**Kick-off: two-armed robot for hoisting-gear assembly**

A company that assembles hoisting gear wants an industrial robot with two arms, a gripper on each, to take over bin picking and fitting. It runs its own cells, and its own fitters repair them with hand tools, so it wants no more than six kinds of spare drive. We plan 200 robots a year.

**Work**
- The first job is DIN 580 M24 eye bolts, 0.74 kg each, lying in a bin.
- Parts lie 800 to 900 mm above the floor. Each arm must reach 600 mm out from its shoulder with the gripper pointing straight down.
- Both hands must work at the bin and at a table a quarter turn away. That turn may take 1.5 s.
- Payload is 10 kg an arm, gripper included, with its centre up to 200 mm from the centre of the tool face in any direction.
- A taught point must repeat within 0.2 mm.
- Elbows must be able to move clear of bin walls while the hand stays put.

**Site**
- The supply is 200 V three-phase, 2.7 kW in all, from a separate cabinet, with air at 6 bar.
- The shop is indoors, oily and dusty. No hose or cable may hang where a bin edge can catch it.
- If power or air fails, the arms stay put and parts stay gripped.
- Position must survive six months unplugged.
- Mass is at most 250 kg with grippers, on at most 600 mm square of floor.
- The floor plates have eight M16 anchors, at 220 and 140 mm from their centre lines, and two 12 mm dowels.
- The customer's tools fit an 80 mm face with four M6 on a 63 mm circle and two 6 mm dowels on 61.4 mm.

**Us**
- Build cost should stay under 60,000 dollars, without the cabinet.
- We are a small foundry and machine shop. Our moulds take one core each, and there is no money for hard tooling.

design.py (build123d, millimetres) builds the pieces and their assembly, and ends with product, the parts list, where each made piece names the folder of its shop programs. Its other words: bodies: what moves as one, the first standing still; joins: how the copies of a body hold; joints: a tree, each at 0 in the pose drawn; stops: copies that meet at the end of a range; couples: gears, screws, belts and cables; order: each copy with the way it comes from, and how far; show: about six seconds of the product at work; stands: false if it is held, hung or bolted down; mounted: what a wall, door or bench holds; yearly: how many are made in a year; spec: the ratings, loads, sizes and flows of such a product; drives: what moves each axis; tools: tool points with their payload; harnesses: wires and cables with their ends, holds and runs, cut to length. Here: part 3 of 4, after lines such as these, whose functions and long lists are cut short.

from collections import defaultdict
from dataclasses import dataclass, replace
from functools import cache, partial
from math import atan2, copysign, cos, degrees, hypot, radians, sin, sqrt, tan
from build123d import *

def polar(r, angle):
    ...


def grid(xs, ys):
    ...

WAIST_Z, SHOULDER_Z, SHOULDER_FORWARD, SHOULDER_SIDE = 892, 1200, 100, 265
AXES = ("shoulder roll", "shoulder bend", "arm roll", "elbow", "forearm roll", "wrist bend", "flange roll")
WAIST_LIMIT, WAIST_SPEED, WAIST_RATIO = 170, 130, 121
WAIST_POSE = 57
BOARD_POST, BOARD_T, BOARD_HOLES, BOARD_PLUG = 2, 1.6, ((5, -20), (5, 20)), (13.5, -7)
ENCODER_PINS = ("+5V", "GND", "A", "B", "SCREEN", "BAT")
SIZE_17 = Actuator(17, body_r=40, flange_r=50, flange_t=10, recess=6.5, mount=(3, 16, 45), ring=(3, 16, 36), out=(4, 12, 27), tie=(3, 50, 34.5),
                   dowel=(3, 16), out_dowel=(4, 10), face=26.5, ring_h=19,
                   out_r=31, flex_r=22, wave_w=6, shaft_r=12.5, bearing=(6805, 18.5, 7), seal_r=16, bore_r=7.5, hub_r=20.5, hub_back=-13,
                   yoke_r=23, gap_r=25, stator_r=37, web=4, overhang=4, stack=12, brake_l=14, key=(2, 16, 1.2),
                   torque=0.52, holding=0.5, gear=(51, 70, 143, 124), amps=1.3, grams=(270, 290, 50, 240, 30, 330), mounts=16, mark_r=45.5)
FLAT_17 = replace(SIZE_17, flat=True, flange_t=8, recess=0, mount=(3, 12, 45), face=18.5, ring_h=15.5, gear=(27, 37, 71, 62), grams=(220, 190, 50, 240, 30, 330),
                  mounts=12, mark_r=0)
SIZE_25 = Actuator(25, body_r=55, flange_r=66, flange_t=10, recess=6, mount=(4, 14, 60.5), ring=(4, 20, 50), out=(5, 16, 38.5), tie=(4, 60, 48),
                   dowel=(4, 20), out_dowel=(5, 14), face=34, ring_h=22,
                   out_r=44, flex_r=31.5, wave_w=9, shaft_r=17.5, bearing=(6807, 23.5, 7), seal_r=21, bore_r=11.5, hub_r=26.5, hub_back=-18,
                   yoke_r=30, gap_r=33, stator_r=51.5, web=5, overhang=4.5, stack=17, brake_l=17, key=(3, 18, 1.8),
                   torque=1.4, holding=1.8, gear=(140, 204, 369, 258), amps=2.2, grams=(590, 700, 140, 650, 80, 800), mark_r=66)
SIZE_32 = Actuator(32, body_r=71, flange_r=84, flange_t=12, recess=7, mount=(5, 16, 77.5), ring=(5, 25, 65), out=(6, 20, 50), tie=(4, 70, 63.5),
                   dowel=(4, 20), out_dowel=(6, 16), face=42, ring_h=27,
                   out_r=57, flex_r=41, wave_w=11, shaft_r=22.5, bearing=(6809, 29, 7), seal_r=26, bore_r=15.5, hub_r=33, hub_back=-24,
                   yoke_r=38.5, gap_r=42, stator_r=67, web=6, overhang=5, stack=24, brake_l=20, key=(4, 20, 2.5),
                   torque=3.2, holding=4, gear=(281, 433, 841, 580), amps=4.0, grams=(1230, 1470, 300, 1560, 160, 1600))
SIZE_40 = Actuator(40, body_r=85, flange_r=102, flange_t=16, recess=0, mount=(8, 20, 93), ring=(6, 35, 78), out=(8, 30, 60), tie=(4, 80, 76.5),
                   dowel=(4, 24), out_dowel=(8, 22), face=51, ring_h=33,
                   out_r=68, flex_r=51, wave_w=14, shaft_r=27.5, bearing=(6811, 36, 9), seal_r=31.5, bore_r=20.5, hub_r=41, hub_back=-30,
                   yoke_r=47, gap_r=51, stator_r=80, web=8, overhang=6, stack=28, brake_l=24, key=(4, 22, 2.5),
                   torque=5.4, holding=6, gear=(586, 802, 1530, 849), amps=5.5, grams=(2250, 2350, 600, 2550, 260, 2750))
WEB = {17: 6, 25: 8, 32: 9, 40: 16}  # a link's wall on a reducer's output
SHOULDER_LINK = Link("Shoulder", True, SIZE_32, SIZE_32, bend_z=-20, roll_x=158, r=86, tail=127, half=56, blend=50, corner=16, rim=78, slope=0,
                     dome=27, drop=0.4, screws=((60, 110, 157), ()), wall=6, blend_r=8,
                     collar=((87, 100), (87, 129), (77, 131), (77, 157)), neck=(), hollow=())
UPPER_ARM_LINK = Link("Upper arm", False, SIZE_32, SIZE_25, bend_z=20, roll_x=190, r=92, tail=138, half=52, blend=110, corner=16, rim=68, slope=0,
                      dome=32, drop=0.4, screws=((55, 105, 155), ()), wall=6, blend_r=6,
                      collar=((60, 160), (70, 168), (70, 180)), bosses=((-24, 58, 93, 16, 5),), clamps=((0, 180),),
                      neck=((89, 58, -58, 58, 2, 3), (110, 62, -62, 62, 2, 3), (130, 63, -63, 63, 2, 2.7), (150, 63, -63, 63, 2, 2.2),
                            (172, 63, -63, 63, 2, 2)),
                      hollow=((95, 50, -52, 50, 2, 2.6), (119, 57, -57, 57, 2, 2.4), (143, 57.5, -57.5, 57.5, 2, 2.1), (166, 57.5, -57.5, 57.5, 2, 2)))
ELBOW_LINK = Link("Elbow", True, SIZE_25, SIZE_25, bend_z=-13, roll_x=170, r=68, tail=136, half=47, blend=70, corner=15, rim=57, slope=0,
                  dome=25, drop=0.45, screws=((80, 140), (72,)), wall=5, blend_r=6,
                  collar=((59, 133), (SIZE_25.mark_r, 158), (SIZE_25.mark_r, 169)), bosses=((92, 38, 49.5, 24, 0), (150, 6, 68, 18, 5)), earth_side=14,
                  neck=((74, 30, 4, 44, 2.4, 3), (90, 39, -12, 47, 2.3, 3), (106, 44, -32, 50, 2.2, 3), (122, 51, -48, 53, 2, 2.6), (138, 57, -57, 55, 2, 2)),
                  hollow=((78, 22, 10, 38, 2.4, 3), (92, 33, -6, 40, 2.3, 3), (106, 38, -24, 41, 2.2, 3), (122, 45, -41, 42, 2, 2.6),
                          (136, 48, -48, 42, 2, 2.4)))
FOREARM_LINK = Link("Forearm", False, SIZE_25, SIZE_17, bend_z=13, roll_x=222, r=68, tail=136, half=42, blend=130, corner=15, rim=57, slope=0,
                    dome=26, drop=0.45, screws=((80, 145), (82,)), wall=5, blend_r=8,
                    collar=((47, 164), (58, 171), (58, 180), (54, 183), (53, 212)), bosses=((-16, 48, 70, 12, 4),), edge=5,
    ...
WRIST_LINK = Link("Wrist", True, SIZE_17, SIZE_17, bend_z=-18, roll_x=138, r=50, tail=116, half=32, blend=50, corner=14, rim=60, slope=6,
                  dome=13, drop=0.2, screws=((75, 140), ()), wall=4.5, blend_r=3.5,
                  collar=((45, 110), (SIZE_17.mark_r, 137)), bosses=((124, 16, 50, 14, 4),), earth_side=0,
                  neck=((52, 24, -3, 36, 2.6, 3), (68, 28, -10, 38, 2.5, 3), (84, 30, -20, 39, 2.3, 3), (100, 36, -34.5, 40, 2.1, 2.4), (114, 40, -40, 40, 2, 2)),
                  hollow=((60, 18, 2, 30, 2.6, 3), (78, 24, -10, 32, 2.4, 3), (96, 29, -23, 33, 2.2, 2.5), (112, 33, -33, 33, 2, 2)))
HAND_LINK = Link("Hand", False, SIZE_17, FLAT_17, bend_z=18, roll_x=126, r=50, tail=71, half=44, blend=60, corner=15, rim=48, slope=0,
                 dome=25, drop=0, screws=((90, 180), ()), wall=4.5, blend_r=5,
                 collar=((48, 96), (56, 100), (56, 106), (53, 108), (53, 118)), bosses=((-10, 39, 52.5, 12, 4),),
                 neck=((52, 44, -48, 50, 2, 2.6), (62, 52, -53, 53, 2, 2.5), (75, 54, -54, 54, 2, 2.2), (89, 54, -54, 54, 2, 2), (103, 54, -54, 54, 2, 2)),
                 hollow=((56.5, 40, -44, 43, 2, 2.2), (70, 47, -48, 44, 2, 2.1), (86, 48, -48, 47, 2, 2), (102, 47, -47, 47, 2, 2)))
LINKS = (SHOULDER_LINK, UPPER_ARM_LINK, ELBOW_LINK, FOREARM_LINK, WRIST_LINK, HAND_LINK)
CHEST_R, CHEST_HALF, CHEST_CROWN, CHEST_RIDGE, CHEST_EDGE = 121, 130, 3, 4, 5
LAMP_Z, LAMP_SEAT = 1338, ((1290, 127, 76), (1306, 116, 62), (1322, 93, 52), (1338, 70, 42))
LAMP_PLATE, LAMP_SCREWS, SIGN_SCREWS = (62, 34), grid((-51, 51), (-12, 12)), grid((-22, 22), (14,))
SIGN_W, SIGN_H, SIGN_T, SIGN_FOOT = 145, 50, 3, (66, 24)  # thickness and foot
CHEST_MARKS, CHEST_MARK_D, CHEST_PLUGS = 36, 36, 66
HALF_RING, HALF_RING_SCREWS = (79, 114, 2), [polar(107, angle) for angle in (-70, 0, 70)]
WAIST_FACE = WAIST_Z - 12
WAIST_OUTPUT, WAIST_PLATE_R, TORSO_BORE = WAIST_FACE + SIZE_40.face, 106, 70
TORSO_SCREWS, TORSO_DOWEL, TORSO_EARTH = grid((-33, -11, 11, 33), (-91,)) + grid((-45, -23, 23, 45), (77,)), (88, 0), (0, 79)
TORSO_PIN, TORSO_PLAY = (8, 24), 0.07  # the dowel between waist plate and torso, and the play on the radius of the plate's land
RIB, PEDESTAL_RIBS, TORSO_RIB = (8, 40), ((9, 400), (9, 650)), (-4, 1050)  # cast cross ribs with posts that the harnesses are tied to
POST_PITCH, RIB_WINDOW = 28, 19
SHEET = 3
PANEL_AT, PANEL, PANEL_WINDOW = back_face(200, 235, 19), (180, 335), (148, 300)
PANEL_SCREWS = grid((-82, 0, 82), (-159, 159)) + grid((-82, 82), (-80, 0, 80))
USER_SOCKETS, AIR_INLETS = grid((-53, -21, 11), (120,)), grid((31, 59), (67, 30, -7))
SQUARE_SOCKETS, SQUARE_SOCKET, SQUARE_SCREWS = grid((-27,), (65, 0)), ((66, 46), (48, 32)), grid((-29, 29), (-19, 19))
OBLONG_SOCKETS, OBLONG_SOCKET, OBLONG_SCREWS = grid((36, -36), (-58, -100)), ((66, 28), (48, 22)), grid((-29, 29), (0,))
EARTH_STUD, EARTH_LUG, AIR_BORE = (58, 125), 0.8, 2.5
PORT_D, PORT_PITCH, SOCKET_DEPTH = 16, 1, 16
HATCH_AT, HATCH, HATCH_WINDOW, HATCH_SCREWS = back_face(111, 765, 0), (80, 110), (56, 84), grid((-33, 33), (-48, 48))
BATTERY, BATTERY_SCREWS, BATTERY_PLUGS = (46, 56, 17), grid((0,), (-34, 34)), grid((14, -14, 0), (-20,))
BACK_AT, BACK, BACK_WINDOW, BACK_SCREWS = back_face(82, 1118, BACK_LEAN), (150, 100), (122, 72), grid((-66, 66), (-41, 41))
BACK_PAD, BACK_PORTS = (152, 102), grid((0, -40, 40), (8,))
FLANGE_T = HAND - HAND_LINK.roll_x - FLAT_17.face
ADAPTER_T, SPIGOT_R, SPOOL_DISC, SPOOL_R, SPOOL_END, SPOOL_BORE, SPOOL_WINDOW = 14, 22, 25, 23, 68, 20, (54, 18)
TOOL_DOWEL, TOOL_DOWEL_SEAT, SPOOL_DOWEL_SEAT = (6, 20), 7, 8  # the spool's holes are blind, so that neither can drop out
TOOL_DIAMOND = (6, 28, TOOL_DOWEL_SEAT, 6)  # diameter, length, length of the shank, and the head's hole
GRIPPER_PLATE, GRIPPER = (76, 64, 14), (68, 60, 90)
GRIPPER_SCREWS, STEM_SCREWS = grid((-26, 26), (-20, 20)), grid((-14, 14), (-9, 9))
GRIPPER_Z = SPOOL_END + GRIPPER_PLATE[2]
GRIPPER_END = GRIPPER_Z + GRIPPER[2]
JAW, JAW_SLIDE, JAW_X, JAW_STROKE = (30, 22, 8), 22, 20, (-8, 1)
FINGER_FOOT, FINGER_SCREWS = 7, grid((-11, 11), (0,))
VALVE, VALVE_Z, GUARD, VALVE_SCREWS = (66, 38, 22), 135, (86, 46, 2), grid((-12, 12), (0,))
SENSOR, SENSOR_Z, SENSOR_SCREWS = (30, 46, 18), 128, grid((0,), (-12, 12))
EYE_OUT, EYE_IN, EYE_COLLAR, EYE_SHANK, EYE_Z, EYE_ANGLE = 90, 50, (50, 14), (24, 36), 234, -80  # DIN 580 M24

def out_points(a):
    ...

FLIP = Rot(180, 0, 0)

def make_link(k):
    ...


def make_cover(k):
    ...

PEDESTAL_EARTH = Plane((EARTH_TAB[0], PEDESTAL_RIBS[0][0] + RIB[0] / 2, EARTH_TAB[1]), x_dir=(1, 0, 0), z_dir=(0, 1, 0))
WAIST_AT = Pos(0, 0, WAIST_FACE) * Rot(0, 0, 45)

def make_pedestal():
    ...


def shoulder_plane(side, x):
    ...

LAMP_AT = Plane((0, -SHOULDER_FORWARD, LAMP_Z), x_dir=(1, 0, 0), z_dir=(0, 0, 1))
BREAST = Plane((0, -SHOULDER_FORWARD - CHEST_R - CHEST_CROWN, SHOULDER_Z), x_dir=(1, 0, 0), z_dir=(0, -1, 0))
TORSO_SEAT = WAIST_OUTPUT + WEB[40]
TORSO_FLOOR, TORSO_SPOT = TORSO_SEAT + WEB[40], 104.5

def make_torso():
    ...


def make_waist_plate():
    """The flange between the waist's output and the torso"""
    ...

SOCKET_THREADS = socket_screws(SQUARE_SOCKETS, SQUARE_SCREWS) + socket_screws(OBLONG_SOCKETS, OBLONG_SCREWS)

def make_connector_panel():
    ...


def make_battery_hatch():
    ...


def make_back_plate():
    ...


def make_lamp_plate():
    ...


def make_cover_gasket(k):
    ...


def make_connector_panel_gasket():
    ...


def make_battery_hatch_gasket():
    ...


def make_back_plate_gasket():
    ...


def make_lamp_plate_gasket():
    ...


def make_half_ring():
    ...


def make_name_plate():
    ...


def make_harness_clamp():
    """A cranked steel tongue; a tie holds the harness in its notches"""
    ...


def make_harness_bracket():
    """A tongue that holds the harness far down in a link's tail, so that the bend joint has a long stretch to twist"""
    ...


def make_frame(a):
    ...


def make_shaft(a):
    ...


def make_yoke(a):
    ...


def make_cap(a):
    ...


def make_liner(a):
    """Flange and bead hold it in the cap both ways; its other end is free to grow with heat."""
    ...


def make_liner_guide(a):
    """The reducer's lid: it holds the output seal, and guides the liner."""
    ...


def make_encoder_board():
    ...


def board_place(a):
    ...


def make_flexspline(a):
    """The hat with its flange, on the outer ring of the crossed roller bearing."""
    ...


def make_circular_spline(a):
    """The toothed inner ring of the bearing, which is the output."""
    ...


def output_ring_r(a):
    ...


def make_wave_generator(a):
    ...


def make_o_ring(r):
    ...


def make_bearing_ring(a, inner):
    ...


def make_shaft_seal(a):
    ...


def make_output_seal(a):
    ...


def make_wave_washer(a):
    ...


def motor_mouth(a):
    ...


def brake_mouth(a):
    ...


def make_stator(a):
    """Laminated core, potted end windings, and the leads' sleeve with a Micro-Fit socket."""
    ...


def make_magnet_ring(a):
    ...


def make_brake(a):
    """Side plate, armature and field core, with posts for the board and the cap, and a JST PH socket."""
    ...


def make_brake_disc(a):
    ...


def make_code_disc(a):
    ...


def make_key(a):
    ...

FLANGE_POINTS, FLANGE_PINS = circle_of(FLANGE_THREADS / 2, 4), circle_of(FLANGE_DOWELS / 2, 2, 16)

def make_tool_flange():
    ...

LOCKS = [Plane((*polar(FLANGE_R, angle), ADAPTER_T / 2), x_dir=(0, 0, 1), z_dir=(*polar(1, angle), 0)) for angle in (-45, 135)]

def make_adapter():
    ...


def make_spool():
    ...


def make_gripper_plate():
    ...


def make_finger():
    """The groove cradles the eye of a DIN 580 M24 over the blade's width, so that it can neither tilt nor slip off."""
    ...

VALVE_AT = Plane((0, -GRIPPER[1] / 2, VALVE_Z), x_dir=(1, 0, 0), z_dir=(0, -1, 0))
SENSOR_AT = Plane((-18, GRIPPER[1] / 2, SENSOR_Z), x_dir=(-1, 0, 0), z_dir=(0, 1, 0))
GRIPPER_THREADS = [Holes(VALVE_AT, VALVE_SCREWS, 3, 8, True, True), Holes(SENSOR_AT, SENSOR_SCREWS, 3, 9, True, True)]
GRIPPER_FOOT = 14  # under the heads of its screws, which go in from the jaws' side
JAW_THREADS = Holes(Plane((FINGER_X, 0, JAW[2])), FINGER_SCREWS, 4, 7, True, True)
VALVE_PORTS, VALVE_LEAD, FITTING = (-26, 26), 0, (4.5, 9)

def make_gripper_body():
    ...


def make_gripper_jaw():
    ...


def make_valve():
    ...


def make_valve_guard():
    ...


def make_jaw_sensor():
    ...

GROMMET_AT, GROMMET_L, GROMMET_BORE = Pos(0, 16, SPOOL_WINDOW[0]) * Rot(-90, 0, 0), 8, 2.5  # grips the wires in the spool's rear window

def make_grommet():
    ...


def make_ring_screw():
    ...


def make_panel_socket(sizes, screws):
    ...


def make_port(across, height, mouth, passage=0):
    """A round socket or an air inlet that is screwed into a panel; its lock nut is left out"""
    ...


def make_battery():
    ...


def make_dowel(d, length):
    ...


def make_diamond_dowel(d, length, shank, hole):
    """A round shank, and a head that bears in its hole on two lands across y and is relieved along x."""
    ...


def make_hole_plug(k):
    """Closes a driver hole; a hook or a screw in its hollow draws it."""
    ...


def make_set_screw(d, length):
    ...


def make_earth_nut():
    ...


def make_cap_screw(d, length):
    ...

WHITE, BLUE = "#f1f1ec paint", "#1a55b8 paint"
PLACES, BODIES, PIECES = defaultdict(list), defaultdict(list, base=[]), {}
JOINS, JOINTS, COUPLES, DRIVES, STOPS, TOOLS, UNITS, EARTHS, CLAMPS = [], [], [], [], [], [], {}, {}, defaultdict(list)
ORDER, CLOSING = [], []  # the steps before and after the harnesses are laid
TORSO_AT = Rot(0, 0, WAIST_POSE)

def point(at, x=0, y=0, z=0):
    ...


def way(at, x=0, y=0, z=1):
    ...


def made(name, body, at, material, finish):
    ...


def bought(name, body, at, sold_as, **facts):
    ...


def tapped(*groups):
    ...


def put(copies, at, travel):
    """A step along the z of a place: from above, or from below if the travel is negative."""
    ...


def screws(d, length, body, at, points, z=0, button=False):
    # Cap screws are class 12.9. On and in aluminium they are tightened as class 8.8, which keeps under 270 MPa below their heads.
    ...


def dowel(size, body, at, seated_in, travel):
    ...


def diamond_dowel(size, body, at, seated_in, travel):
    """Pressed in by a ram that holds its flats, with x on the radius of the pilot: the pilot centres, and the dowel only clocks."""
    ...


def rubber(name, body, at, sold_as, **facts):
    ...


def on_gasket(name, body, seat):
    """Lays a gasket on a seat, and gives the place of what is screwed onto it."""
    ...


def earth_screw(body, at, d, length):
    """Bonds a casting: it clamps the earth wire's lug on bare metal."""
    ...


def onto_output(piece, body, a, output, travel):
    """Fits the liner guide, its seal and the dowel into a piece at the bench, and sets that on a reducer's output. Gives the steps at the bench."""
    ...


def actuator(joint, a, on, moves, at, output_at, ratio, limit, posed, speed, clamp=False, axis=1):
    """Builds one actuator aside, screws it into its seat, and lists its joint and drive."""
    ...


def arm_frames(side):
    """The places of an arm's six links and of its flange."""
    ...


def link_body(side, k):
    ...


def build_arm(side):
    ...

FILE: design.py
def build_gripper(side, body, at, output):
    alloy = "aluminium 6061-T6"
    unit = "two-finger parallel gripper with double-acting pneumatic cylinder and a grip-keeping spring of 60 N, 6 bar, 9 mm a jaw, 200 N a jaw"
    flange = made("Tool flange", body, at, "steel C45", "gold")
    bench = onto_output(flange, body, FLAT_17, output, 20)
    round_at, diamond_at = (at * Pos(x, y, -TOOL_DOWEL_SEAT) * Rot(0, 0, degrees(atan2(y, x))) for x, y in FLANGE_PINS)
    pin = bought("Dowel", body, round_at, "ISO2338 {}x{}".format(*TOOL_DOWEL))
    bench += [put(pin, at, 20), diamond_dowel(TOOL_DIAMOND, body, diamond_at, flange, 20)]
    adapter, spool = made("Adapter", body, at, alloy, "gold"), made("Spool", body, at, alloy, "aluminium")
    grommet = rubber("Grommet", body, at * GROMMET_AT, f"split cable grommet {SPOOL_WINDOW[1]} x {GROMMET_BORE}")
    plate = made("Gripper plate", body, at * Pos(0, 0, SPOOL_END), alloy, "aluminium")
    gripper = bought("Gripper body", body, at, unit, material="aluminium", finish="#77736a paint", grams=850, threads=tapped(*GRIPPER_THREADS))
    valve_at, sensor_at, jaws, fingers = at * VALVE_AT.location, at * SENSOR_AT.location, [], []
    valve = bought("Valve", body, valve_at, "5/2 bistable solenoid valve, two coils of 24 V 1 W, with flange gasket, throttles, rotary push-in fittings and manual override",
                   material="aluminium", finish="#23324e plastic", grams=110)
    sensor = bought("Jaw sensor", body, sensor_at, "magnetic jaw position sensor 24 V 0.3 W, two outputs", material="plastic", finish="black plastic", grams=35)
    for turn, name in ((0, f"{side} first jaw"), (180, f"{side} second jaw")):
        jaw_at = at * Rot(0, 0, turn) * Pos(JAW_X, 0, GRIPPER_END)
        jaws.append(bought("Gripper jaw", name, jaw_at, unit, material="steel", finish="blackened steel", grams=70, threads=tapped(JAW_THREADS)))
        foot = jaw_at * JAW_THREADS.on.location
        fingers += [put(made("Finger", name, foot, "aluminium 7075-T6", "aluminium"), at, 20), screws(4, 12, name, foot, FINGER_SCREWS, FINGER_FOOT)]
        JOINTS.append({"name": name, "type": "slide", "on": body, "moves": name, "at": point(jaw_at), "axis": way(jaw_at, 1, 0, 0), "range": list(JAW_STROKE)})
        STOPS.extend({"joint": name, "at": end, "between": [jaws[-1], gripper]} for end in JAW_STROKE)
        DRIVES.append({"joint": name, "by": [gripper, jaws[-1]], "rated": 200, "peak": 200, "speed": 150})
    JOINS.extend([[pin, flange, "press"], [grommet, spool, "press"]])
    locks = [put(bought("Sunk screw M5x25", body, at * on.location, "ISO10642 M5x25", finish="blackened steel"), at * on.location, 35) for on in LOCKS]
    ORDER.extend([
        screws(*FLAT_17.out[:2], body, at, out_points(FLAT_17), WEB[17] - FLANGE_T), put(adapter, at, 30), put(spool, at, 30),
        screws(6, 35, body, at, FLANGE_POINTS, SPOOL_DISC), *locks, put(plate, at, 20), screws(5, 16, body, at, STEM_SCREWS, GRIPPER_Z - 6),
        {"group": f"{side} gripper", "steps": [
            {"put": [gripper, *jaws]}, *fingers, put(valve, valve_at, 20),
            put(made("Valve guard", body, valve_at * Pos(0, 0, VALVE[2]), "aluminium 5052-H32", "aluminium"), valve_at, 20),
            screws(3, 30, body, valve_at, VALVE_SCREWS, VALVE[2] + GUARD[2]),
            put(sensor, sensor_at, 20), screws(3, 25, body, sensor_at, SENSOR_SCREWS, SENSOR[2])]},
        put(f"@{side} gripper", at, 30), {**screws(5, 25, body, at, GRIPPER_SCREWS, GRIPPER_Z + GRIPPER_FOOT), "travel": GRIPPER[2] + 90},
        put(grommet, at * GROMMET_AT, 30)])
    TOOLS.append({"on": flange, "at": point(at), "payload_kg": 10})
    UNITS[body] = (at, grommet, valve, sensor)


def panel(name, body, at, points, d, length, fittings):
    """A steel plate that takes its fittings aside and is then screwed on."""
    plate = made(name, body, at, "mild steel S235", WHITE)
    CLOSING.extend([{"group": name.lower(), "steps": [{"put": [plate]}, *fittings]}, put(f"@{name.lower()}", at, 60), screws(d, length, body, at, points, SHEET)])


def ports(body, at, sockets, inlets):
    thread = [{"male": True, "d": PORT_D, "pitch": PORT_PITCH, "from": [0, 0, 0], "to": [0, 0, -6]}]
    return put([bought("User socket", body, at * Pos(x, y, SHEET), "round panel socket, 12 pins, LF10 type", material="brass", finish="nickel", grams=25,
                       threads=thread) for x, y in sockets]
               + [bought("Air port", body, at * Pos(x, y, SHEET), "push-in bulkhead fitting, 8 to 4 mm hose", material="brass", finish="nickel", grams=40,
                         threads=thread) for x, y in inlets], at, 30)


def build_body():
    ORDER.append({"put": [made("Pedestal", "base", Location(), "cast iron", WHITE)]})
    ORDER.append({**earth_screw("base", PEDESTAL_EARTH.location, 5, 8), "travel": 350})
    output, face = TORSO_AT * Pos(0, 0, WAIST_FACE), TORSO_AT * Pos(0, 0, WAIST_OUTPUT)
    actuator("waist", SIZE_40, "base", "torso", WAIST_AT, output, WAIST_RATIO, WAIST_LIMIT, WAIST_POSE, WAIST_SPEED)
    plate, from_above = made("Waist plate", "torso", face, "steel C45", "zinc steel"), {"travel": LAMP_Z - WAIST_Z}
    bench = onto_output(plate, "torso", SIZE_40, output, 30)
    bench.append(dowel(TORSO_PIN, "torso", TORSO_AT * Pos(*TORSO_DOWEL, TORSO_SEAT - TORSO_PIN[1] / 2), plate, 30))
    ORDER.extend([screws(*SIZE_40.out[:2], "torso", TORSO_AT, out_points(SIZE_40), TORSO_SEAT),
                  put(made("Torso", "torso", TORSO_AT, "aluminium A356", WHITE), TORSO_AT, 80),
                  screws(8, 30, "torso", TORSO_AT, TORSO_SCREWS, TORSO_FLOOR) | from_above,
                  earth_screw("torso", TORSO_AT * Pos(*TORSO_EARTH, TORSO_FLOOR), 5, 8) | from_above])


def build_panels():
    at, fittings = on_gasket("Connector panel", "base", PANEL_AT.location), []
    for name, sold_as, places in (("Square socket", "square panel connector, 6 pins, 400 V 16 A", SQUARE_SOCKETS),
                                  ("Oblong socket", "oblong panel connector, 42 pins, 250 V 10 A", OBLONG_SOCKETS)):
        fittings.append(put([bought(name, "base", at * Pos(x, y, SHEET), sold_as, material="aluminium", finish="grey paint", grams=90)
                             for x, y in places], at, 30))
    fittings += [screws(3, 6, "base", at, SOCKET_THREADS, SHEET + 3), ports("base", at, USER_SOCKETS, AIR_INLETS)]
    stud = screws(5, 12, "base", at, [EARTH_STUD], SHEET)
    EARTHS["panel"] = (stud["put"][0], at * Pos(*EARTH_STUD))
    fittings += [stud, put(bought("Earth nut", "base", at * Pos(*EARTH_STUD, -EARTH_LUG) * FLIP, "ISO4032 M5"), at, -20)]
    panel("Connector panel", "base", at, PANEL_SCREWS, 5, 12, fittings)
    at = on_gasket("Battery hatch", "base", HATCH_AT.location)
    battery = bought("Battery", "base", at, "encoder backup battery 3.6 V 8 Ah, primary lithium, with fuse, diode and three sockets", material="plastic",
                     finish="black plastic", grams=75)
    panel("Battery hatch", "base", at, HATCH_SCREWS, 4, 10, [put(battery, at, -20), screws(3, 6, "base", at * FLIP, BATTERY_SCREWS, 3)])
    at = on_gasket("Back plate", "torso", TORSO_AT * BACK_AT.location)
    panel("Back plate", "torso", at, BACK_SCREWS, 4, 10, [ports("torso", at, BACK_PORTS[:1], BACK_PORTS[1:])])
    at = on_gasket("Lamp plate", "torso", TORSO_AT * LAMP_AT.location)
    sign = made("Name plate", "torso", at * Pos(0, 0, SHEET), "aluminium 5052-H32", "aluminium")
    panel("Lamp plate", "torso", at, LAMP_SCREWS, 4, 10, [put(sign, at, 20), screws(3, 6, "torso", at, SIGN_SCREWS, SHEET + SIGN_T)])
    CLOSING.append(screws(4, 8, "torso", TORSO_AT * BREAST.location, grid((-CHEST_PLUGS, CHEST_PLUGS), (0,)), -4, button=True))


def build_half_rings(side):
    for turn in (0, 180):
        at = TORSO_AT * shoulder_plane(side, CHEST_HALF).location * Rot(0, 0, turn)
        ORDER.extend([put(made("Half ring", "torso", at, "aluminium 5052-H32", WHITE), at, 30),
                      screws(4, 8, "torso", at, HALF_RING_SCREWS, HALF_RING[2], button=True)])


build_body()
build_arm("right")
build_arm("left")
build_panels()
# The ring screw goes over the shut fingers, which then spread into its eye. It is listed with the tool that carries them
EYE_AT = arm_frames("left")[-1] * Pos(0, 0, EYE_Z)
RING_SCREW = bought("Ring screw", "left tool", EYE_AT * Rot(0, 0, EYE_ANGLE), "lifting eye bolt DIN 580 M24", material="steel", finish="zinc steel", prop=True)
SHUT = {part: way(EYE_AT, side * JAW_STROKE[0], 0, 0) for side, jaw in ((1, "left first jaw"), (-1, "left second jaw")) for part in BODIES[jaw]}
CLOSING.append(put(RING_SCREW, EYE_AT, 30) | {"aside": SHUT})

# ================================================================ wiring
# The controller's cabinet is left out: its amplifiers, brake relays and two-channel stop circuit reach the robot at the connector panel.
#   200 V three-phase from 15 amplifiers, 1 to 5.5 A an axis: U, V and W to each stator, from the upper oblong sockets (arms) and the upper square one (waist)
#   24 V from the brake relays, 0.2 to 0.55 A an axis, off at a stop: two wires to each brake, from the same sockets
#   5 V, 0.06 A an axis, and RS-485 in one screened cable to each encoder board, from the lower oblong sockets and the lower square one;
#     its screen has a contact in every plug, and ends on the board's mounting screw
#   3.6 V from the fused battery behind the hatch, under 1 mA, chained from board to board for the turn counters;
#     its minus is spliced out to each encoder's 0 V contact of the signal sockets, so that the counters go on with the controller's cables off
#   24 V user supply, 0.1 A an arm, from the round sockets to gripper valve and jaw sensor; air at 6 bar and its exhaust by two hoses an arm
#   the third round socket and the last two air inlets go to the plate on the torso's back
#   protective earth: AWG14 to lugs on panel, pedestal and torso, AWG18 to a lug in every link, and from there to each stator
#   without power the brakes close and the valves stay as they are; without air the grippers' springs keep the jaws spread in the ring
# An arm's harness is three, parted by plug pairs behind the back plate and under the forearm's cover: trunk, arm and wrist.
# The wrist's goes in as soon as the wrist link stands; the actuators and links beyond it are threaded over its tail.
# Through the arm's joints the wires lie loose and greased beside the hoses, and are tied at mid travel.
# The hoses bear 500 degrees of twist a metre, so the ties stand 2 mm apart or more for each degree of a joint's travel to one side.
# From the hand's clamp each hose runs free through flange and spool to a rotary fitting; only the wires are held in the spool.
HARNESSES, CONTACTS = [], defaultdict(int)
PHASE_WIRE = {17: "AWG26", 25: "AWG22", 32: "AWG20", 40: "AWG18"}
BUNDLE_R, TRUNK_R, USER_R = (6.4, 6, 5.6, 5, 4.6, 4.4), 6.8, 4.8
# The way of the bundle between a link's clamp and its roll joint, in the link
TRUNK_WAYS = (((62, 0, 73), (79, 0, 63), (90, 0, 38), (102, 0, 12), (119, 0, 2)),
              ((64, -12, 79), (92, -26, 74), (113, -12, 60), (108, 0, 34), (106, 0, 10), (122, 0, -2)),
              ((110, 0, 11), (134, 0, 1)),
              ((-30, -36, 61), (-4, -44, 62), (32, -37, 62), (62, -28, 56), (84, -24, 36), (108, -13, 14), (136, -2, 3), (162, 0, 0)),
              ((92, 0, 4), (112, 0, 0)),
              ((53, -4, 52), (57, -11, 38), (60, -12, 16), (63, -9, 2), (76, -5.5, -1), (110, -5, 2.5)))
# Plug pairs: kind, and place across the torso or in the forearm
TORSO_PAIRS = {"arm power": ("Micro-Fit 2x8", 24), "arm signal": ("DF11 2x8", 35), "wrist power": ("Micro-Fit 2x9", 46), "wrist signal": ("DF11 2x11", 57),
               "arm air": ("fitting", 67), "arm exhaust": ("fitting", 77)}
FOREARM_PAIRS = {"hand power": ("Micro-Fit 2x6", 32), "hand signal": ("DF11 2x9", 42), "hand air": ("fitting", 50), "hand exhaust": ("fitting", 57)}
# The forearm roll's leads hang in a loop, as x, share of the plug's y, and z, so that they can be plugged before the actuator goes in.
SERVICE_LOOP = ((80, 0.2, 56), (108, 0.4, 37), (116, 1, -2), (124, 1, -20), (135, 1, -14))
# The flange roll's leads are plugged 45 outside the hand link, drawn up as the actuator goes in, and coiled once under the cover.
HAND_LOOP = ((55, 6, 54), (56, 20, 54), (44, 31, 54), (27, 32, 54), (17, 22, 54), (24, 12, 53), (38, 13, 50), (49, 18, 38))
# A hose's way down the hand link, and through the spool and in a bow to the valve; the other is its mirror image
HOSE_DOWN = ((55, 2.5, 51), (60, 2.5, 38), (59, 2.5, 20), (65, 2.5, 7), (80, 2.5, 2.5))
HOSE_BOW = ((2.5, 0, 0), (2.5, 0, 27), (13, 0, 44), (30, -2, 44), (44, -16, 38), (46, -42, 42), (36, -54, 64), (28, -44, 88))
# Free length of each run, by the plug or hold that it leads to
CUTS = {
    "Waist": {"earth": 240, "pedestal earth": 80, "power": 235, "signal": 280, "user": 210, "air": 310, "exhaust": 340, "column": 260, "battery": 155,
              "waist motor": 165, "waist brake": 170, "waist encoder": 160, "spine": 430, "back user": 180, "back air": 195, "back exhaust": 195,
              "torso earth": 185},
    "trunk": {"power": 405, "signal": 460, "user": 255, "air": 300, "exhaust": 310, "column": 260, "battery": 175, "return": 50, "chest": 420,
              "arm power": 120, "arm signal": 125, "wrist power": 120, "wrist signal": 130, "arm air": 140, "arm exhaust": 145,
              "shoulder roll motor": 180, "shoulder roll brake": 158, "shoulder roll encoder": 195},
    "arm": {"arm power": 130, "arm signal": 130, "wrist power": 120, "wrist signal": 125, "arm air": 130, "arm exhaust": 130,
            "shoulder": 445, "shoulder earth": 115, "shoulder bend motor": 70, "shoulder bend brake": 55, "shoulder bend encoder": 58,
            "upper arm": 222, "upper arm earth": 90, "arm roll motor": 128, "arm roll brake": 115, "arm roll encoder": 136,
            "elbow": 340, "elbow earth": 75, "elbow motor": 100, "elbow brake": 84, "elbow encoder": 108,
            "forearm": 272, "forearm earth": 88, "forearm roll motor": 175, "forearm roll brake": 185, "forearm roll encoder": 180,
            "hand power": 120, "hand signal": 119, "hand air": 120, "hand exhaust": 124},
    "wrist": {"hand power": 83, "hand signal": 78, "hand air": 84, "hand exhaust": 83, "forearm nose": 88,
              "wrist": 365, "wrist earth": 65, "wrist bend motor": 92, "wrist bend brake": 82, "wrist bend encoder": 96,
              "hand": 222, "hand earth": 75, "flange roll motor": 148, "flange roll brake": 140, "flange roll encoder": 148,
              "tool": 216, "valve air": 360, "valve exhaust": 360, "valve": 255, "sensor": 55}}


def new_harness(name, after):
    HARNESSES.append({"name": name, "after": after, "ends": {}, "holds": {}, "runs": [], "wires": [], "cables": []})
    return HARNESSES[-1]


def run(h, start, points, end, cover="braid"):
    length = CUTS[h["name"].split()[-1]][start if start in h["ends"] else end]
    h["runs"].append({"via": [start, length, *points, end], **({"cover": cover} if cover else {})})


def contact(h, end):
    """The next free contact of a plug."""
    CONTACTS[h["name"], end] += 1
    return CONTACTS[h["name"], end]


def wire(route, net, size, amps):
    """One conductor through the legs of a route, each a harness and two of its ends."""
    for h, start, end in route:
        h["wires"].append([net, f"{start}.{contact(h, start)}", f"{end}.{contact(h, end)}", size, amps])


def hose(route, colour):
    for h, start, end in route:
        h["cables"].append({"kind": f"PU hose 4x2.5 {colour}", "d": 4, "from": start, "to": end})


def chain(h, net, size, *pins):
    h["wires"] += [[net, start, end, size] for start, end in zip(pins, pins[1:])]


def earth(h, size, *pins):
    chain(h, "PE", f"{size} PTFE flex 600 V green-yellow", *pins)


def backup(h, *pins):
    chain(h, "BAT", "AWG30 PTFE flex orange", *pins)


def backup_return(h, start, pins):
    for pin in pins:
        chain(h, "GND", "AWG28 PTFE flex grey", start, pin)


def encoder_grounds(h):
    """The contacts of the signal socket on which the encoders' 0 V cores end."""
    return [f"signal.{pin}" for cable in h["cables"] if cable["from"] == "signal" for net, pin, *_ in cable["cores"] if net == "GND"]


def lug(h, name, body, d, out, up=1):
    screw, at = EARTHS[body]
    h["ends"][name] = {"on": screw, "by": f"ring M{d}", "at": point(at), "out": way(at, *polar(1, out), 0), "row": way(at, z=up)}
    return at


def panel_end(h, name, on, piece, number, by, **more):
    at = PLACES[piece][number - 1]
    kind = {"on": f"{piece}-{number}"} if by == "fitting" else {"on": on, "drawn": f"{piece}-{number}", "fitted_in_place": True}
    h["ends"][name] = {**kind, "by": by, "at": point(at, z=-SOCKET_DEPTH), "out": way(at, z=-1), **more}
    return at * Pos(0, 0, -SOCKET_DEPTH)


def plug_pair(first, second, name, by, body, at):
    """The first harness leaves the pair along z, the second the other way."""
    for h, other, z in ((first, second, 1), (second, first, -1)):
        h["ends"][name] = {"body": body, "by": by, "at": point(at), "out": way(at, z=z), "row": way(at, 1, 0, 0), "mates": f"{other['name']}.{name}"}


def rib_tie(casting, rib, place, at=Location()):
    """The arms' bundles lie in front of a rib's outer posts, the waist's behind the middle one."""
    y, z = rib
    return {"tie": casting, "at": point(at, place * POST_PITCH, y + (-RIB[0] / 2 - TRUNK_R if place else RIB[0] / 2 + USER_R), z), "along": [0, 0, 1]}


def wire_pedestal(h, number, place, sockets):
    """From the connector panel and the battery to the two ribs in the pedestal."""
    for name, rib in zip(("foot", "column"), PEDESTAL_RIBS):
        h["holds"][name] = rib_tie("Pedestal-1", rib, place)
    (x, y, low), high = h["holds"]["foot"]["at"], PEDESTAL_RIBS[1][1]
    for name, piece, n, by, more in (*sockets, ("user", "User socket", number, "push-pull 12", {"keyed": "label"}), ("air", "Air port", number, "fitting", {}),
                                     ("exhaust", "Air port", number + 3, "fitting", {})):
        behind = point(panel_end(h, name, "Connector panel-1", piece, n, by, **more), z=-30)
        run(h, name, [behind, [(behind[0] + x) / 2, y + 50, min(behind[2] + 20, low - 90)], [x, y + 3, low - 45]], "foot", None if by == "fitting" else "braid")
    run(h, "foot", [], "column")
    plug = PLACES["Battery"][0] * Pos(*BATTERY_PLUGS[number - 1], -BATTERY[2])
    h["ends"]["battery"] = {"on": "Battery-1", "by": "JST PH 2", "at": point(plug), "out": way(plug, z=-1), "row": way(plug, 1, 0, 0),
                            "keyed": "all three are alike and in parallel"}
    run(h, "battery", [point(plug, z=-30), [1.2 * x, y + 12, high + 60]], "column")


def wire_axis(name, joint, number, hold, lead, route, earthed_at):
    """Plugs and wires of one actuator. lead gives the way from the hold to a socket's mouth, route the legs from the panel to a plug."""
    (a, at, stator, brake, board), h = UNITS[joint], route("power", name)[-1][0]
    plug = {"out": way(at, z=-1), "keyed": "each reaches its own socket only"}
    mouths = {"motor": at * motor_mouth(a), "brake": at * brake_mouth(a), "encoder": at * board_place(a) * Pos(*BOARD_PLUG)}
    for part, on, by, row in (("motor", stator, "Micro-Fit 2x2", (1, 0, 0)), ("brake", brake, "JST PH 2", (0, 1, 0))):
        h["ends"][f"{name} {part}"] = {"on": on, "by": by, "at": point(mouths[part]), "row": way(mouths[part], *row), **plug}
    h["ends"][f"{name} motor"]["amps"] = 7
    h["ends"][f"{name} encoder"] = {"board": board, "ref": "J1", **plug}
    for part, mouth in mouths.items():
        x, y, _ = (at.inverse() * mouth).position
        run(h, hold, lead(x, y) + [point(at, x, y, a.back - 13)] * (part != "encoder"), f"{name} {part}")
    for phase, colour in (("U", "red"), ("V", "white"), ("W", "blue")):
        wire(route("power", f"{name} motor"), f"{phase}{number}", f"{PHASE_WIRE[a.size]} PTFE flex 600 V {colour}", a.amps)
    earth(h, PHASE_WIRE[a.size], earthed_at, f"{name} motor.4")
    for pole, colour in (("+", "yellow"), ("-", "brown")):
        wire(route("power", f"{name} brake"), f"BRAKE{number}{pole}", f"AWG26 PTFE flex {colour}", round(a.size // 3 / 24, 2))
    for leg, start, end in route("signal", f"{name} encoder"):
        nets = [f"{net}{number}{f'>{net}' * (leg is h)}" if net in ("A", "B") else net for net in ENCODER_PINS[:5]]
        cores = [[net, str(contact(leg, start)), str(contact(leg, end)), colour, amps]
                 for net, colour, amps in zip(nets, ("red", "black", "blue", "white", "grey"), (0.06, 0.06, 0.02, 0.02, 0))]
        leg["cables"].append({"kind": "4x0.08 screened twisted pair robot cable with drain wire", "d": 2.2, "from": start, "to": end, "cores": cores})


def through_waist(x, y):
    """Points of a bundle in the waist's bore, round which it winds as the torso turns; its slack bows out below and above."""
    back = WAIST_FACE + SIZE_40.back
    rows = ((0, 3.8, back - 75), (0.3, 1, back), (0.5, 1, (back + WAIST_OUTPUT) / 2), (0.7, 1, WAIST_OUTPUT), (1, 3, TORSO_RIB[1] - 50))
    return [point(Rot(0, 0, WAIST_POSE * share), bow * x, bow * y, z) for share, bow, z in rows]


def wire_torso(trunk, arm, sign):
    """The trunk comes down to the plug pairs over the rib, and the arm's harness leaves them under it."""
    trunk["holds"]["chest"], arm["holds"]["chest"] = (rib_tie("Torso-1", TORSO_RIB, post * sign, TORSO_AT) for post in (1, 2))
    run(trunk, "column", through_waist(11.5 * sign, -5), "chest")
    rib = TORSO_AT * Pos(0, *TORSO_RIB)
    for name, (by, x) in TORSO_PAIRS.items():
        plug_pair(trunk, arm, name, by, "torso", rib * Pos(sign * x, 44, 0) * Rot(0, 0, 90))
        for h, post, up in ((trunk, POST_PITCH, 1), (arm, 2 * POST_PITCH, -1)):
            bow = ((x, 40, 30), ((x + post) / 2, 16, 46), (post, -8, 30))
            run(h, name, [point(rib, sign * across, y, up * z) for across, y, z in bow], "chest", None)


def tie_down(h, name, clamp, r):
    piece, tie = clamp
    h["holds"][name] = {"tie": piece, "at": point(tie, z=r), "along": way(tie, 1, 0, 0)}
    return tie * Pos(0, 0, r)


def wire_forearm(arm, wrist, body, at, height):
    """The arm's harness turns back to the plug pairs in the tail. The wrist's goes on from them round the barrel, and is tied at its nose."""
    for name, clamp in zip(("forearm", "forearm nose"), CLAMPS[body][1:]):
        tie_down(wrist, name, clamp, BUNDLE_R[3])
    for name, (by, z) in FOREARM_PAIRS.items():
        plug_pair(arm, wrist, name, by, body, at * Plane((94, 23, z), x_dir=(0, 1, 0), z_dir=(1, 0, 0)).location)
        ramp = (z + 4 * height) / 5
        run(arm, name, [point(at, 114, 19, z), point(at, 122, 0, z), point(at, 108, -16, z), point(at, 80, -8, ramp)], "forearm", None)
        run(wrist, name, [point(at, 60, 28, ramp), point(at, 38, 36, height)], "forearm", None)
    run(wrist, "forearm", [point(at, -14, 36, height), point(at, -34, 18, height)], "forearm nose", None)


def wire_gripper(h, side, sign, hand_at, tool, route):
    _, grommet, valve, sensor = UNITS[f"{side} tool"]
    last = {"out": way(tool, z=-1), "after": grommet}
    h["holds"]["tool"] = {"by": grommet, "at": point(tool * GROMMET_AT), "along": way(tool * GROMMET_AT), "after": grommet}
    top, window, y = tool * VALVE_AT.location * Pos(0, -VALVE[1] / 2, VALVE[2] / 2), SPOOL_WINDOW[0], -(GRIPPER[1] + VALVE[2]) / 2
    # Wires and hoses lie side by side in the bore; each arm's lie on the side of the spool that winds them least.
    lane = [point(tool, 5 * sign, -2.5 * sign, -10), point(tool, 0, -6.5 * sign, 20), point(tool, 0, -4 * sign, window - 14)]
    run(h, "hand", [*[point(hand_at, *p) for p in TRUNK_WAYS[-1]], *lane, point(tool, 0, 6, window - 2)], "tool", None)
    for name, x, hand in zip(("air", "exhaust"), VALVE_PORTS, (-1, 1)):
        h["ends"][f"valve {name}"] = {"on": valve, "by": "fitting", "at": point(top, x, -FITTING[1]), **last}
        run(h, "hand", [*[point(hand_at, a, -sign * hand * b, c) for a, b, c in HOSE_DOWN],
                        *[point(tool, hand * a, b, c) for a, b, c in HOSE_BOW]], f"valve {name}", None)
        hose(route(name, f"valve {name}"), "black")
    h["ends"]["valve"] = {"on": valve, "by": "JST PH 3", "at": point(top, VALVE_LEAD), "row": way(tool, 1, 0, 0), **last}
    loop = ((-4, 34, -2), (-25, 48, -12), (-54, 26, -18), (-48, -18, -18), (-16, -52, 6), (VALVE_LEAD - 2, y - 8, 36))
    run(h, "tool", [point(tool, a, b, window + c) for a, b, c in loop], "valve", "twisted")
    top = tool * SENSOR_AT.location * Pos(0, -SENSOR[1] / 2, SENSOR[2] / 2)
    h["ends"]["sensor"] = {"on": sensor, "by": "M5 4", "at": point(top), "fitted_in_place": True, **last}
    run(h, "tool", [point(tool, -3, 31, window + 1), point(tool, -13, 39, window + 7), point(top, 0, -34)], "sensor", "sleeve")
    # The sensor's contacts are in the order of IEC 60947-5-2.
    for net, end, colour in (("GRIP", "valve", "red"), ("0V", "valve", "red"), ("RELEASE", "valve", "red"),
                             ("+24V", "sensor", "brown"), ("SHUT", "sensor", "white"), ("0V", "sensor", "blue"), ("OPEN", "sensor", "black")):
        wire(route("signal", end, "user"), net, f"AWG28 PTFE flex {colour}", 0.05)


def arm_route(trunk, arm, wrist, axis, kind, end, socket=None):
    """The legs from a socket of the panel to a plug of an axis, or of the tool beyond the last."""
    pair = f"wrist {kind}" if axis > 3 and f"wrist {kind}" in TORSO_PAIRS else f"arm {kind}"
    stops = [socket or kind, *[pair] * (axis > 0), *[f"hand {kind}"] * (axis > 4), end]
    return list(zip((trunk, arm, wrist), stops, stops[1:]))


def wire_arm(side, number):
    sign, (*frames, tool) = 2 * number - 3, arm_frames(side)
    trunk, arm, wrist = sections = [new_harness(f"{side.capitalize()} {name}", after) for name, after in (
        ("trunk", f"@{side} {AXES[0]} actuator"), ("arm", EARTHS[link_body(side, FOREARM_LINK)][0]), ("wrist", EARTHS[link_body(side, WRIST_LINK)][0]))]
    routes = [partial(arm_route, *sections, axis) for axis in range(len(AXES) + 1)]
    oblong = {"amps": 10, "mm2": 1.5, "keyed": "coding pins"}
    wire_pedestal(trunk, number, sign, [("power", "Oblong socket", 2 * number - 1, "heavy-duty 42", oblong),
                                        ("signal", "Oblong socket", 2 * number, "heavy-duty 42", oblong)])
    wire_torso(trunk, arm, sign)
    a, seat = UNITS[f"{side} {AXES[0]}"][:2]
    wire_axis(AXES[0], f"{side} {AXES[0]}", 1, "chest",
              lambda x, y: [point(TORSO_AT, 22 * sign, -28, TORSO_RIB[1] + 35), point(seat, x + 16, y, a.back - 20)], routes[0], "power.41")
    h, hold, points = arm, "chest", [point(TORSO_AT, 44 * sign, -18, 1095), point(TORSO_AT, 14 * sign, -36, 1135), point(seat, 40, 0, a.back - 19),
                                     point(seat, 14, 0, a.back - 15), point(seat, 2, 0, a.back + 7), point(seat)]
    for i, (k, at) in enumerate(zip(LINKS, frames)):
        name, body, (a, seat) = k.name.lower(), link_body(side, k), UNITS[f"{side} {AXES[i + 1]}"][:2]
        reach, _, height = (at.inverse() * tie_down(h, name, CLAMPS[body][0], BUNDLE_R[i])).position
        along, screw = [point(at, *p) for p in TRUNK_WAYS[i]], lug(h, f"{name} earth", body, 4, 0 if k.earth_side and k.carrier else 45)
        if k.carrier:
            run(h, hold, points + along[::-1], name, None)
            if k is SHOULDER_LINK:
                over, turn = [], [point(at, 79, 14, 63)]
            else:
                over, turn = [(a.body_r + 5, a.back - 8)], [point(at, reach - 12, 7, height + 10), point(at, reach - 6, 17, height + 10)]
            run(h, name, [*turn, point(screw, 28, 17 - k.earth_side, 10)], f"{name} earth", None)
            crest = min(reach, a.body_r - 15)
            points = [*[point(seat, x, 0, z) for x, z in (*over, (0.5 * crest, a.back - 12), (3, a.back + 4))], point(seat)]

            def lead(x, y):
                if k is SHOULDER_LINK:
                    return [point(seat, reach - 14, 0.2 * y, a.back - 14), point(seat, (reach + x) / 2 - 12, 0.65 * y, a.back - 16)]
                return [point(seat, a.body_r + 8, 0.3 * y, a.back - 8), point(seat, x + 8, 0.4 * y, a.back - 19)]
        else:
            run(h, hold, points + [point(at, 2, 0, height - 24), point(at, 0.3 * reach, 0, height - 5), point(at, 0.65 * reach, 0, height + 1)], name, None)
            run(h, name, [point(at, reach + x, y, height - 2) for x, y in ((10, -3), (9, -14), (-4, -16))], f"{name} earth", None)
            points = [*along, point(seat)]

            def lead(x, y):
                if k is HAND_LINK:
                    return [point(at, out, -copysign(across, y), z) for out, across, z in HAND_LOOP]
                if k is FOREARM_LINK:
                    return [*[point(at, out, -share * y, z) for out, share, z in SERVICE_LOOP], point(seat, x - 10, y, a.back - 27)]
                return [point(at, 88, -0.2 * y, 76), point(at, 102, -0.4 * y, 59), point(seat, x + 10, 0.85 * y, a.back - 19)]
        wire_axis(AXES[i + 1], f"{side} {AXES[i + 1]}", i + 2, name, lead, routes[i + 1], f"{name} earth.1")
        hold = name
        if k is FOREARM_LINK:
            wire_forearm(arm, wrist, body, at, height)
            h, hold = wrist, "forearm nose"
        if k is WRIST_LINK:
            for part in ("motor", "brake", "encoder"):
                h["ends"][f"{AXES[i + 1]} {part}"]["after"] = CLAMPS[body][0][0]
    wire_gripper(wrist, side, sign, frames[-1], tool, routes[-1])
    lugs, encoders = [f"{k.name.lower()} earth.1" for k in LINKS], [f"{axis} encoder.6" for axis in AXES]
    earth(trunk, "AWG18", "power.42", "arm power.16")
    earth(arm, "AWG18", "arm power.16", *lugs[:4], "hand power.12")
    earth(wrist, "AWG18", "hand power.12", *lugs[4:])
    backup(trunk, "battery.1", encoders[0], "arm signal.16")
    backup(arm, "arm signal.16", *encoders[1:5], "hand signal.18")
    backup(wrist, "hand signal.18", *encoders[5:])
    x, y, z = trunk["holds"]["foot"]["at"]
    trunk["ends"]["return"] = {"by": "splice", "at": [x + 12 * sign, y - 8, z - 46], "along": [0, 0, 1]}
    run(trunk, "foot", [], "return", None)
    backup_return(trunk, "battery.2", ["return.1"])
    backup_return(trunk, "return.1", encoder_grounds(trunk))


def wire_waist():
    h = new_harness("Waist", EARTHS["torso"][0])
    square = {"amps": 16, "mm2": 2.5, "keyed": "coding pins"}
    wire_pedestal(h, 3, 0, [("power", "Square socket", 1, "heavy-duty 6", square), ("signal", "Square socket", 2, "heavy-duty 6", square)])
    x, y, z = h["holds"]["foot"]["at"]
    run(h, "earth", [point(lug(h, "earth", "panel", 5, -90, up=-1), 0, -28, -22), [x - 35, y + 50, z - 85], [x - 9, y + 6, z - 45]], "foot", None)
    run(h, "pedestal earth", [point(lug(h, "pedestal earth", "base", 5, 0), 36, -2, 4)], "foot", None)
    a, seat = UNITS["waist"][:2]
    wire_axis("waist", "waist", 1, "column", lambda x, y: [point(seat, 0.8 * x, 0.8 * y, a.back - 50)], lambda kind, end: [(h, kind, end)], "pedestal earth.1")
    h["holds"]["spine"] = rib_tie("Torso-1", TORSO_RIB, 0, TORSO_AT)
    run(h, "column", through_waist(0, 13), "spine")
    rib = TORSO_AT * Pos(0, *TORSO_RIB)
    # The leads to the back plate rise in a service loop, so that the plate can be held off.
    for name, piece, number, by in (("user", "User socket", 4, "push-pull 12"), ("air", "Air port", 7, "fitting"), ("exhaust", "Air port", 8, "fitting")):
        port = panel_end(h, f"back {name}", "Back plate-1", piece, number, by)
        run(h, "spine", [point(rib, 0, -4, 50), point(port, 0, 55, -62), point(port, 0, 38, -38), point(port, 0, 6, -20)], f"back {name}", None if by == "fitting" else "braid")
    run(h, "spine", [point(rib, 0, 24, 32), point(rib, 0, 42, 0), point(lug(h, "torso earth", "torso", 5, -90), 0, -30, 14)], "torso earth", None)
    hose([(h, "air", "back air")], "blue")
    hose([(h, "exhaust", "back exhaust")], "red")
    for pin in range(1, 13):
        wire([(h, "user", "back user")], f"USER{pin}", "AWG28 PTFE flex violet", 0.3)
    earth(h, "AWG14", "power.6", "earth.1", "pedestal earth.1", "torso earth.1")
    backup(h, "battery.1", "waist encoder.6")
    backup_return(h, "battery.2", encoder_grounds(h))


wire_arm("right", 1)
wire_arm("left", 2)
wire_waist()


def copies(name, piece):
    return [at * piece for at in PLACES[name]]


if __name__ == "__main__":
    assembly = Compound(children=[
        *copies("Pedestal", make_pedestal()),  # Pedestal
        *copies("Frame 40", make_frame(SIZE_40)),  # Frame 40
        *copies("Shaft 40", make_shaft(SIZE_40)),  # Shaft 40
        *copies("Rotor yoke 40", make_yoke(SIZE_40)),  # Rotor yoke 40

        *copies("Encoder board", make_encoder_board()),  # Encoder board
        *copies("Encoder cap 40", make_cap(SIZE_40)),  # Encoder cap 40
        *copies("Liner 40", make_liner(SIZE_40)),  # Liner 40
        *copies("Waist plate", make_waist_plate()),  # Waist plate
        *copies("Torso", make_torso()),  # Torso
        *copies("Liner guide 40", make_liner_guide(SIZE_40)),  # Liner guide 40
        *copies("Frame 32", make_frame(SIZE_32)),  # Frame 32
        *copies("Shaft 32", make_shaft(SIZE_32)),  # Shaft 32
        *copies("Rotor yoke 32", make_yoke(SIZE_32)),  # Rotor yoke 32
        *copies("Encoder cap 32", make_cap(SIZE_32)),  # Encoder cap 32
        *copies("Liner 32", make_liner(SIZE_32)),  # Liner 32
        *copies("Half ring", make_half_ring()),  # Half ring
        *copies("Shoulder link", make_link(SHOULDER_LINK)),  # Shoulder link
        *copies("Liner guide 32", make_liner_guide(SIZE_32)),  # Liner guide 32
        *copies("Shoulder cover", make_cover(SHOULDER_LINK)),  # Shoulder cover
        *copies("Harness clamp", make_harness_clamp()),  # Harness clamp
        *copies("Harness bracket", make_harness_bracket()),  # Harness bracket
        *copies("Upper arm link", make_link(UPPER_ARM_LINK)),  # Upper arm link
        *copies("Upper arm cover", make_cover(UPPER_ARM_LINK)),  # Upper arm cover
        *copies("Frame 25", make_frame(SIZE_25)),  # Frame 25
        *copies("Shaft 25", make_shaft(SIZE_25)),  # Shaft 25
        *copies("Rotor yoke 25", make_yoke(SIZE_25)),  # Rotor yoke 25
        *copies("Encoder cap 25", make_cap(SIZE_25)),  # Encoder cap 25
        *copies("Liner 25", make_liner(SIZE_25)),  # Liner 25
        *copies("Elbow link", make_link(ELBOW_LINK)),  # Elbow link
        *copies("Liner guide 25", make_liner_guide(SIZE_25)),  # Liner guide 25
        *copies("Elbow cover", make_cover(ELBOW_LINK)),  # Elbow cover
        *copies("Forearm link", make_link(FOREARM_LINK)),  # Forearm link
        *copies("Forearm cover", make_cover(FOREARM_LINK)),  # Forearm cover
        *copies("Frame 17", make_frame(SIZE_17)),  # Frame 17
        *copies("Shaft 17", make_shaft(SIZE_17)),  # Shaft 17
        *copies("Rotor yoke 17", make_yoke(SIZE_17)),  # Rotor yoke 17
        *copies("Encoder cap 17", make_cap(SIZE_17)),  # Encoder cap 17
        *copies("Liner 17", make_liner(SIZE_17)),  # Liner 17
        *copies("Wrist link", make_link(WRIST_LINK)),  # Wrist link
        *copies("Liner guide 17", make_liner_guide(SIZE_17)),  # Liner guide 17
        *copies("Wrist cover", make_cover(WRIST_LINK)),  # Wrist cover
        *copies("Hand link", make_link(HAND_LINK)),  # Hand link
        *copies("Hand cover", make_cover(HAND_LINK)),  # Hand cover
        *copies("Frame 17 flat", make_frame(FLAT_17)),  # Frame 17 flat
        *copies("Shaft 17 flat", make_shaft(FLAT_17)),  # Shaft 17 flat
        *copies("Liner 17 flat", make_liner(FLAT_17)),  # Liner 17 flat
        *copies("Tool flange", make_tool_flange()),  # Tool flange
        *copies("Adapter", make_adapter()),  # Adapter
        *copies("Spool", make_spool()),  # Spool
        *copies("Gripper plate", make_gripper_plate()),  # Gripper plate
        *copies("Finger", make_finger()),  # Finger
        *copies("Valve guard", make_valve_guard()),  # Valve guard
        *copies("Connector panel", make_connector_panel()),  # Connector panel
        *copies("Battery hatch", make_battery_hatch()),  # Battery hatch
        *copies("Back plate", make_back_plate()),  # Back plate
        *copies("Name plate", make_name_plate()),  # Name plate
        *copies("Lamp plate", make_lamp_plate()),  # Lamp plate
        *copies("Shoulder gasket", make_cover_gasket(SHOULDER_LINK)),  # Shoulder gasket
        *copies("Upper arm gasket", make_cover_gasket(UPPER_ARM_LINK)),  # Upper arm gasket
        *copies("Elbow gasket", make_cover_gasket(ELBOW_LINK)),  # Elbow gasket
        *copies("Forearm gasket", make_cover_gasket(FOREARM_LINK)),  # Forearm gasket
        *copies("Wrist gasket", make_cover_gasket(WRIST_LINK)),  # Wrist gasket
        *copies("Hand gasket", make_cover_gasket(HAND_LINK)),  # Hand gasket
        *copies("Connector panel gasket", make_connector_panel_gasket()),  # Connector panel gasket
        *copies("Battery hatch gasket", make_battery_hatch_gasket()),  # Battery hatch gasket
        *copies("Back plate gasket", make_back_plate_gasket()),  # Back plate gasket
        *copies("Lamp plate gasket", make_lamp_plate_gasket()),  # Lamp plate gasket
        *copies("Shaft seal 40", make_shaft_seal(SIZE_40)),  # Shaft seal 40
        *copies("Bearing 6811 outer ring", make_bearing_ring(SIZE_40, inner=False)),  # Bearing 6811 outer ring
        *copies("Bearing 6811 inner ring", make_bearing_ring(SIZE_40, inner=True)),  # Bearing 6811 inner ring
        *copies("Stator 40", make_stator(SIZE_40)),  # Stator 40
        *copies("Key 40", make_key(SIZE_40)),  # Key 40
        *copies("Rotor magnets 40", make_magnet_ring(SIZE_40)),  # Rotor magnets 40
        *copies("Brake 40", make_brake(SIZE_40)),  # Brake 40
        *copies("Brake disc 40", make_brake_disc(SIZE_40)),  # Brake disc 40
        *copies("Code disc 40", make_code_disc(SIZE_40)),  # Code disc 40
        *copies("Wave generator 40 i120", make_wave_generator(SIZE_40)),  # Wave generator 40 i120
        *copies("O ring 40", make_o_ring(SIZE_40.out_r)),  # O ring 40
        *copies("Output O ring 40", make_o_ring(output_ring_r(SIZE_40))),  # Output O ring 40
        *copies("Output seal 40", make_output_seal(SIZE_40)),  # Output seal 40
        *copies("Wave washer 40", make_wave_washer(SIZE_40)),  # Wave washer 40
        *copies("Flexspline 40 i120", make_flexspline(SIZE_40)),  # Flexspline 40 i120
        *copies("Circular spline 40 i120", make_circular_spline(SIZE_40)),  # Circular spline 40 i120
        *copies("Shaft seal 32", make_shaft_seal(SIZE_32)),  # Shaft seal 32
        *copies("Bearing 6809 outer ring", make_bearing_ring(SIZE_32, inner=False)),  # Bearing 6809 outer ring
        *copies("Bearing 6809 inner ring", make_bearing_ring(SIZE_32, inner=True)),  # Bearing 6809 inner ring
        *copies("Stator 32", make_stator(SIZE_32)),  # Stator 32
        *copies("Key 32", make_key(SIZE_32)),  # Key 32
        *copies("Rotor magnets 32", make_magnet_ring(SIZE_32)),  # Rotor magnets 32
        *copies("Brake 32", make_brake(SIZE_32)),  # Brake 32
        *copies("Brake disc 32", make_brake_disc(SIZE_32)),  # Brake disc 32
        *copies("Code disc 32", make_code_disc(SIZE_32)),  # Code disc 32
        *copies("Wave generator 32 i100", make_wave_generator(SIZE_32)),  # Wave generator 32 i100
        *copies("O ring 32", make_o_ring(SIZE_32.out_r)),  # O ring 32
        *copies("Output O ring 32", make_o_ring(output_ring_r(SIZE_32))),  # Output O ring 32
        *copies("Output seal 32", make_output_seal(SIZE_32)),  # Output seal 32
        *copies("Wave washer 32", make_wave_washer(SIZE_32)),  # Wave washer 32
        *copies("Flexspline 32 i100", make_flexspline(SIZE_32)),  # Flexspline 32 i100
        *copies("Circular spline 32 i100", make_circular_spline(SIZE_32)),  # Circular spline 32 i100
        *copies("Shaft seal 25", make_shaft_seal(SIZE_25)),  # Shaft seal 25
        *copies("Bearing 6807 outer ring", make_bearing_ring(SIZE_25, inner=False)),  # Bearing 6807 outer ring
        *copies("Bearing 6807 inner ring", make_bearing_ring(SIZE_25, inner=True)),  # Bearing 6807 inner ring
        *copies("Stator 25", make_stator(SIZE_25)),  # Stator 25
        *copies("Key 25", make_key(SIZE_25)),  # Key 25
        *copies("Rotor magnets 25", make_magnet_ring(SIZE_25)),  # Rotor magnets 25
        *copies("Brake 25", make_brake(SIZE_25)),  # Brake 25
        *copies("Brake disc 25", make_brake_disc(SIZE_25)),  # Brake disc 25
        *copies("Code disc 25", make_code_disc(SIZE_25)),  # Code disc 25
        *copies("Wave generator 25 i100", make_wave_generator(SIZE_25)),  # Wave generator 25 i100
        *copies("O ring 25", make_o_ring(SIZE_25.out_r)),  # O ring 25
        *copies("Output O ring 25", make_o_ring(output_ring_r(SIZE_25))),  # Output O ring 25
        *copies("Output seal 25", make_output_seal(SIZE_25)),  # Output seal 25
        *copies("Wave washer 25", make_wave_washer(SIZE_25)),  # Wave washer 25
        *copies("Flexspline 25 i100", make_flexspline(SIZE_25)),  # Flexspline 25 i100
        *copies("Circular spline 25 i100", make_circular_spline(SIZE_25)),  # Circular spline 25 i100
        *copies("Shaft seal 17", make_shaft_seal(SIZE_17)),  # Shaft seal 17
        *copies("Bearing 6805 outer ring", make_bearing_ring(SIZE_17, inner=False)),  # Bearing 6805 outer ring
        *copies("Bearing 6805 inner ring", make_bearing_ring(SIZE_17, inner=True)),  # Bearing 6805 inner ring
        *copies("Stator 17", make_stator(SIZE_17)),  # Stator 17
        *copies("Key 17", make_key(SIZE_17)),  # Key 17
        *copies("Rotor magnets 17", make_magnet_ring(SIZE_17)),  # Rotor magnets 17
        *copies("Brake 17", make_brake(SIZE_17)),  # Brake 17
        *copies("Brake disc 17", make_brake_disc(SIZE_17)),  # Brake disc 17
        *copies("Code disc 17", make_code_disc(SIZE_17)),  # Code disc 17
        *copies("Wave generator 17 i100", make_wave_generator(SIZE_17)),  # Wave generator 17 i100
        *copies("O ring 17", make_o_ring(SIZE_17.out_r)),  # O ring 17
        *copies("Output O ring 17", make_o_ring(output_ring_r(SIZE_17))),  # Output O ring 17
        *copies("Output seal 17", make_output_seal(SIZE_17)),  # Output seal 17
        *copies("Wave washer 17", make_wave_washer(SIZE_17)),  # Wave washer 17
        *copies("Flexspline 17 i100", make_flexspline(SIZE_17)),  # Flexspline 17 i100
        *copies("Circular spline 17 i100", make_circular_spline(SIZE_17)),  # Circular spline 17 i100
        *copies("Wave generator 17 flat i100", make_wave_generator(FLAT_17)),  # Wave generator 17 flat i100
        *copies("Flexspline 17 flat i100", make_flexspline(FLAT_17)),  # Flexspline 17 flat i100
        *copies("Circular spline 17 flat i100", make_circular_spline(FLAT_17)),  # Circular spline 17 flat i100
        *copies("Dowel", make_dowel(*TOOL_DOWEL)),  # Dowel
        *copies("Dowel 3x16", make_dowel(3, 16)),  # Dowel 3x16
        *copies("Dowel 4x10", make_diamond_dowel(*SIZE_17.out_diamond)),  # Dowel 4x10
        *copies("Dowel 4x20", make_dowel(4, 20)),  # Dowel 4x20
        *copies("Dowel 4x24", make_dowel(4, 24)),  # Dowel 4x24
        *copies("Dowel 5x14", make_diamond_dowel(*SIZE_25.out_diamond)),  # Dowel 5x14
        *copies("Dowel 6x16", make_diamond_dowel(*SIZE_32.out_diamond)),  # Dowel 6x16
        *copies("Dowel 6x28", make_diamond_dowel(*TOOL_DIAMOND)),  # Dowel 6x28
        *copies("Dowel 8x22", make_diamond_dowel(*SIZE_40.out_diamond)),  # Dowel 8x22
        *copies("Dowel 8x24", make_dowel(8, 24)),  # Dowel 8x24
        *copies("Shoulder plug", make_hole_plug(SHOULDER_LINK)),  # Shoulder plug
        *copies("Elbow plug", make_hole_plug(ELBOW_LINK)),  # Elbow plug
        *copies("Wrist plug", make_hole_plug(WRIST_LINK)),  # Wrist plug
        *copies("Grommet", make_grommet()),  # Grommet
        *copies("Gripper body", make_gripper_body()),  # Gripper body
        *copies("Valve", make_valve()),  # Valve
        *copies("Jaw sensor", make_jaw_sensor()),  # Jaw sensor
        *copies("Gripper jaw", make_gripper_jaw()),  # Gripper jaw
        *copies("Square socket", make_panel_socket(SQUARE_SOCKET, SQUARE_SCREWS)),  # Square socket
        *copies("Oblong socket", make_panel_socket(OBLONG_SOCKET, OBLONG_SCREWS)),  # Oblong socket
        *copies("User socket", make_port(19, 14, 12)),  # User socket
        *copies("Air port", make_port(22, 9, 8, AIR_BORE)),  # Air port
        *copies("Earth nut", make_earth_nut()),  # Earth nut
        *copies("Battery", make_battery()),  # Battery
        *copies("Ring screw", make_ring_screw()),  # Ring screw
        *copies("Screw M2.5x6", make_cap_screw(2.5, 6)),  # Screw M2.5x6
        *copies("Set screw M3x3", make_set_screw(3, 3)),  # Set screw M3x3
        *copies("Screw M3x6", make_cap_screw(3, 6)),  # Screw M3x6
        *copies("Screw M3x12", make_cap_screw(3, 12)),  # Screw M3x12
        *copies("Screw M3x16", make_cap_screw(3, 16)),  # Screw M3x16
        *copies("Screw M3x25", make_cap_screw(3, 25)),  # Screw M3x25
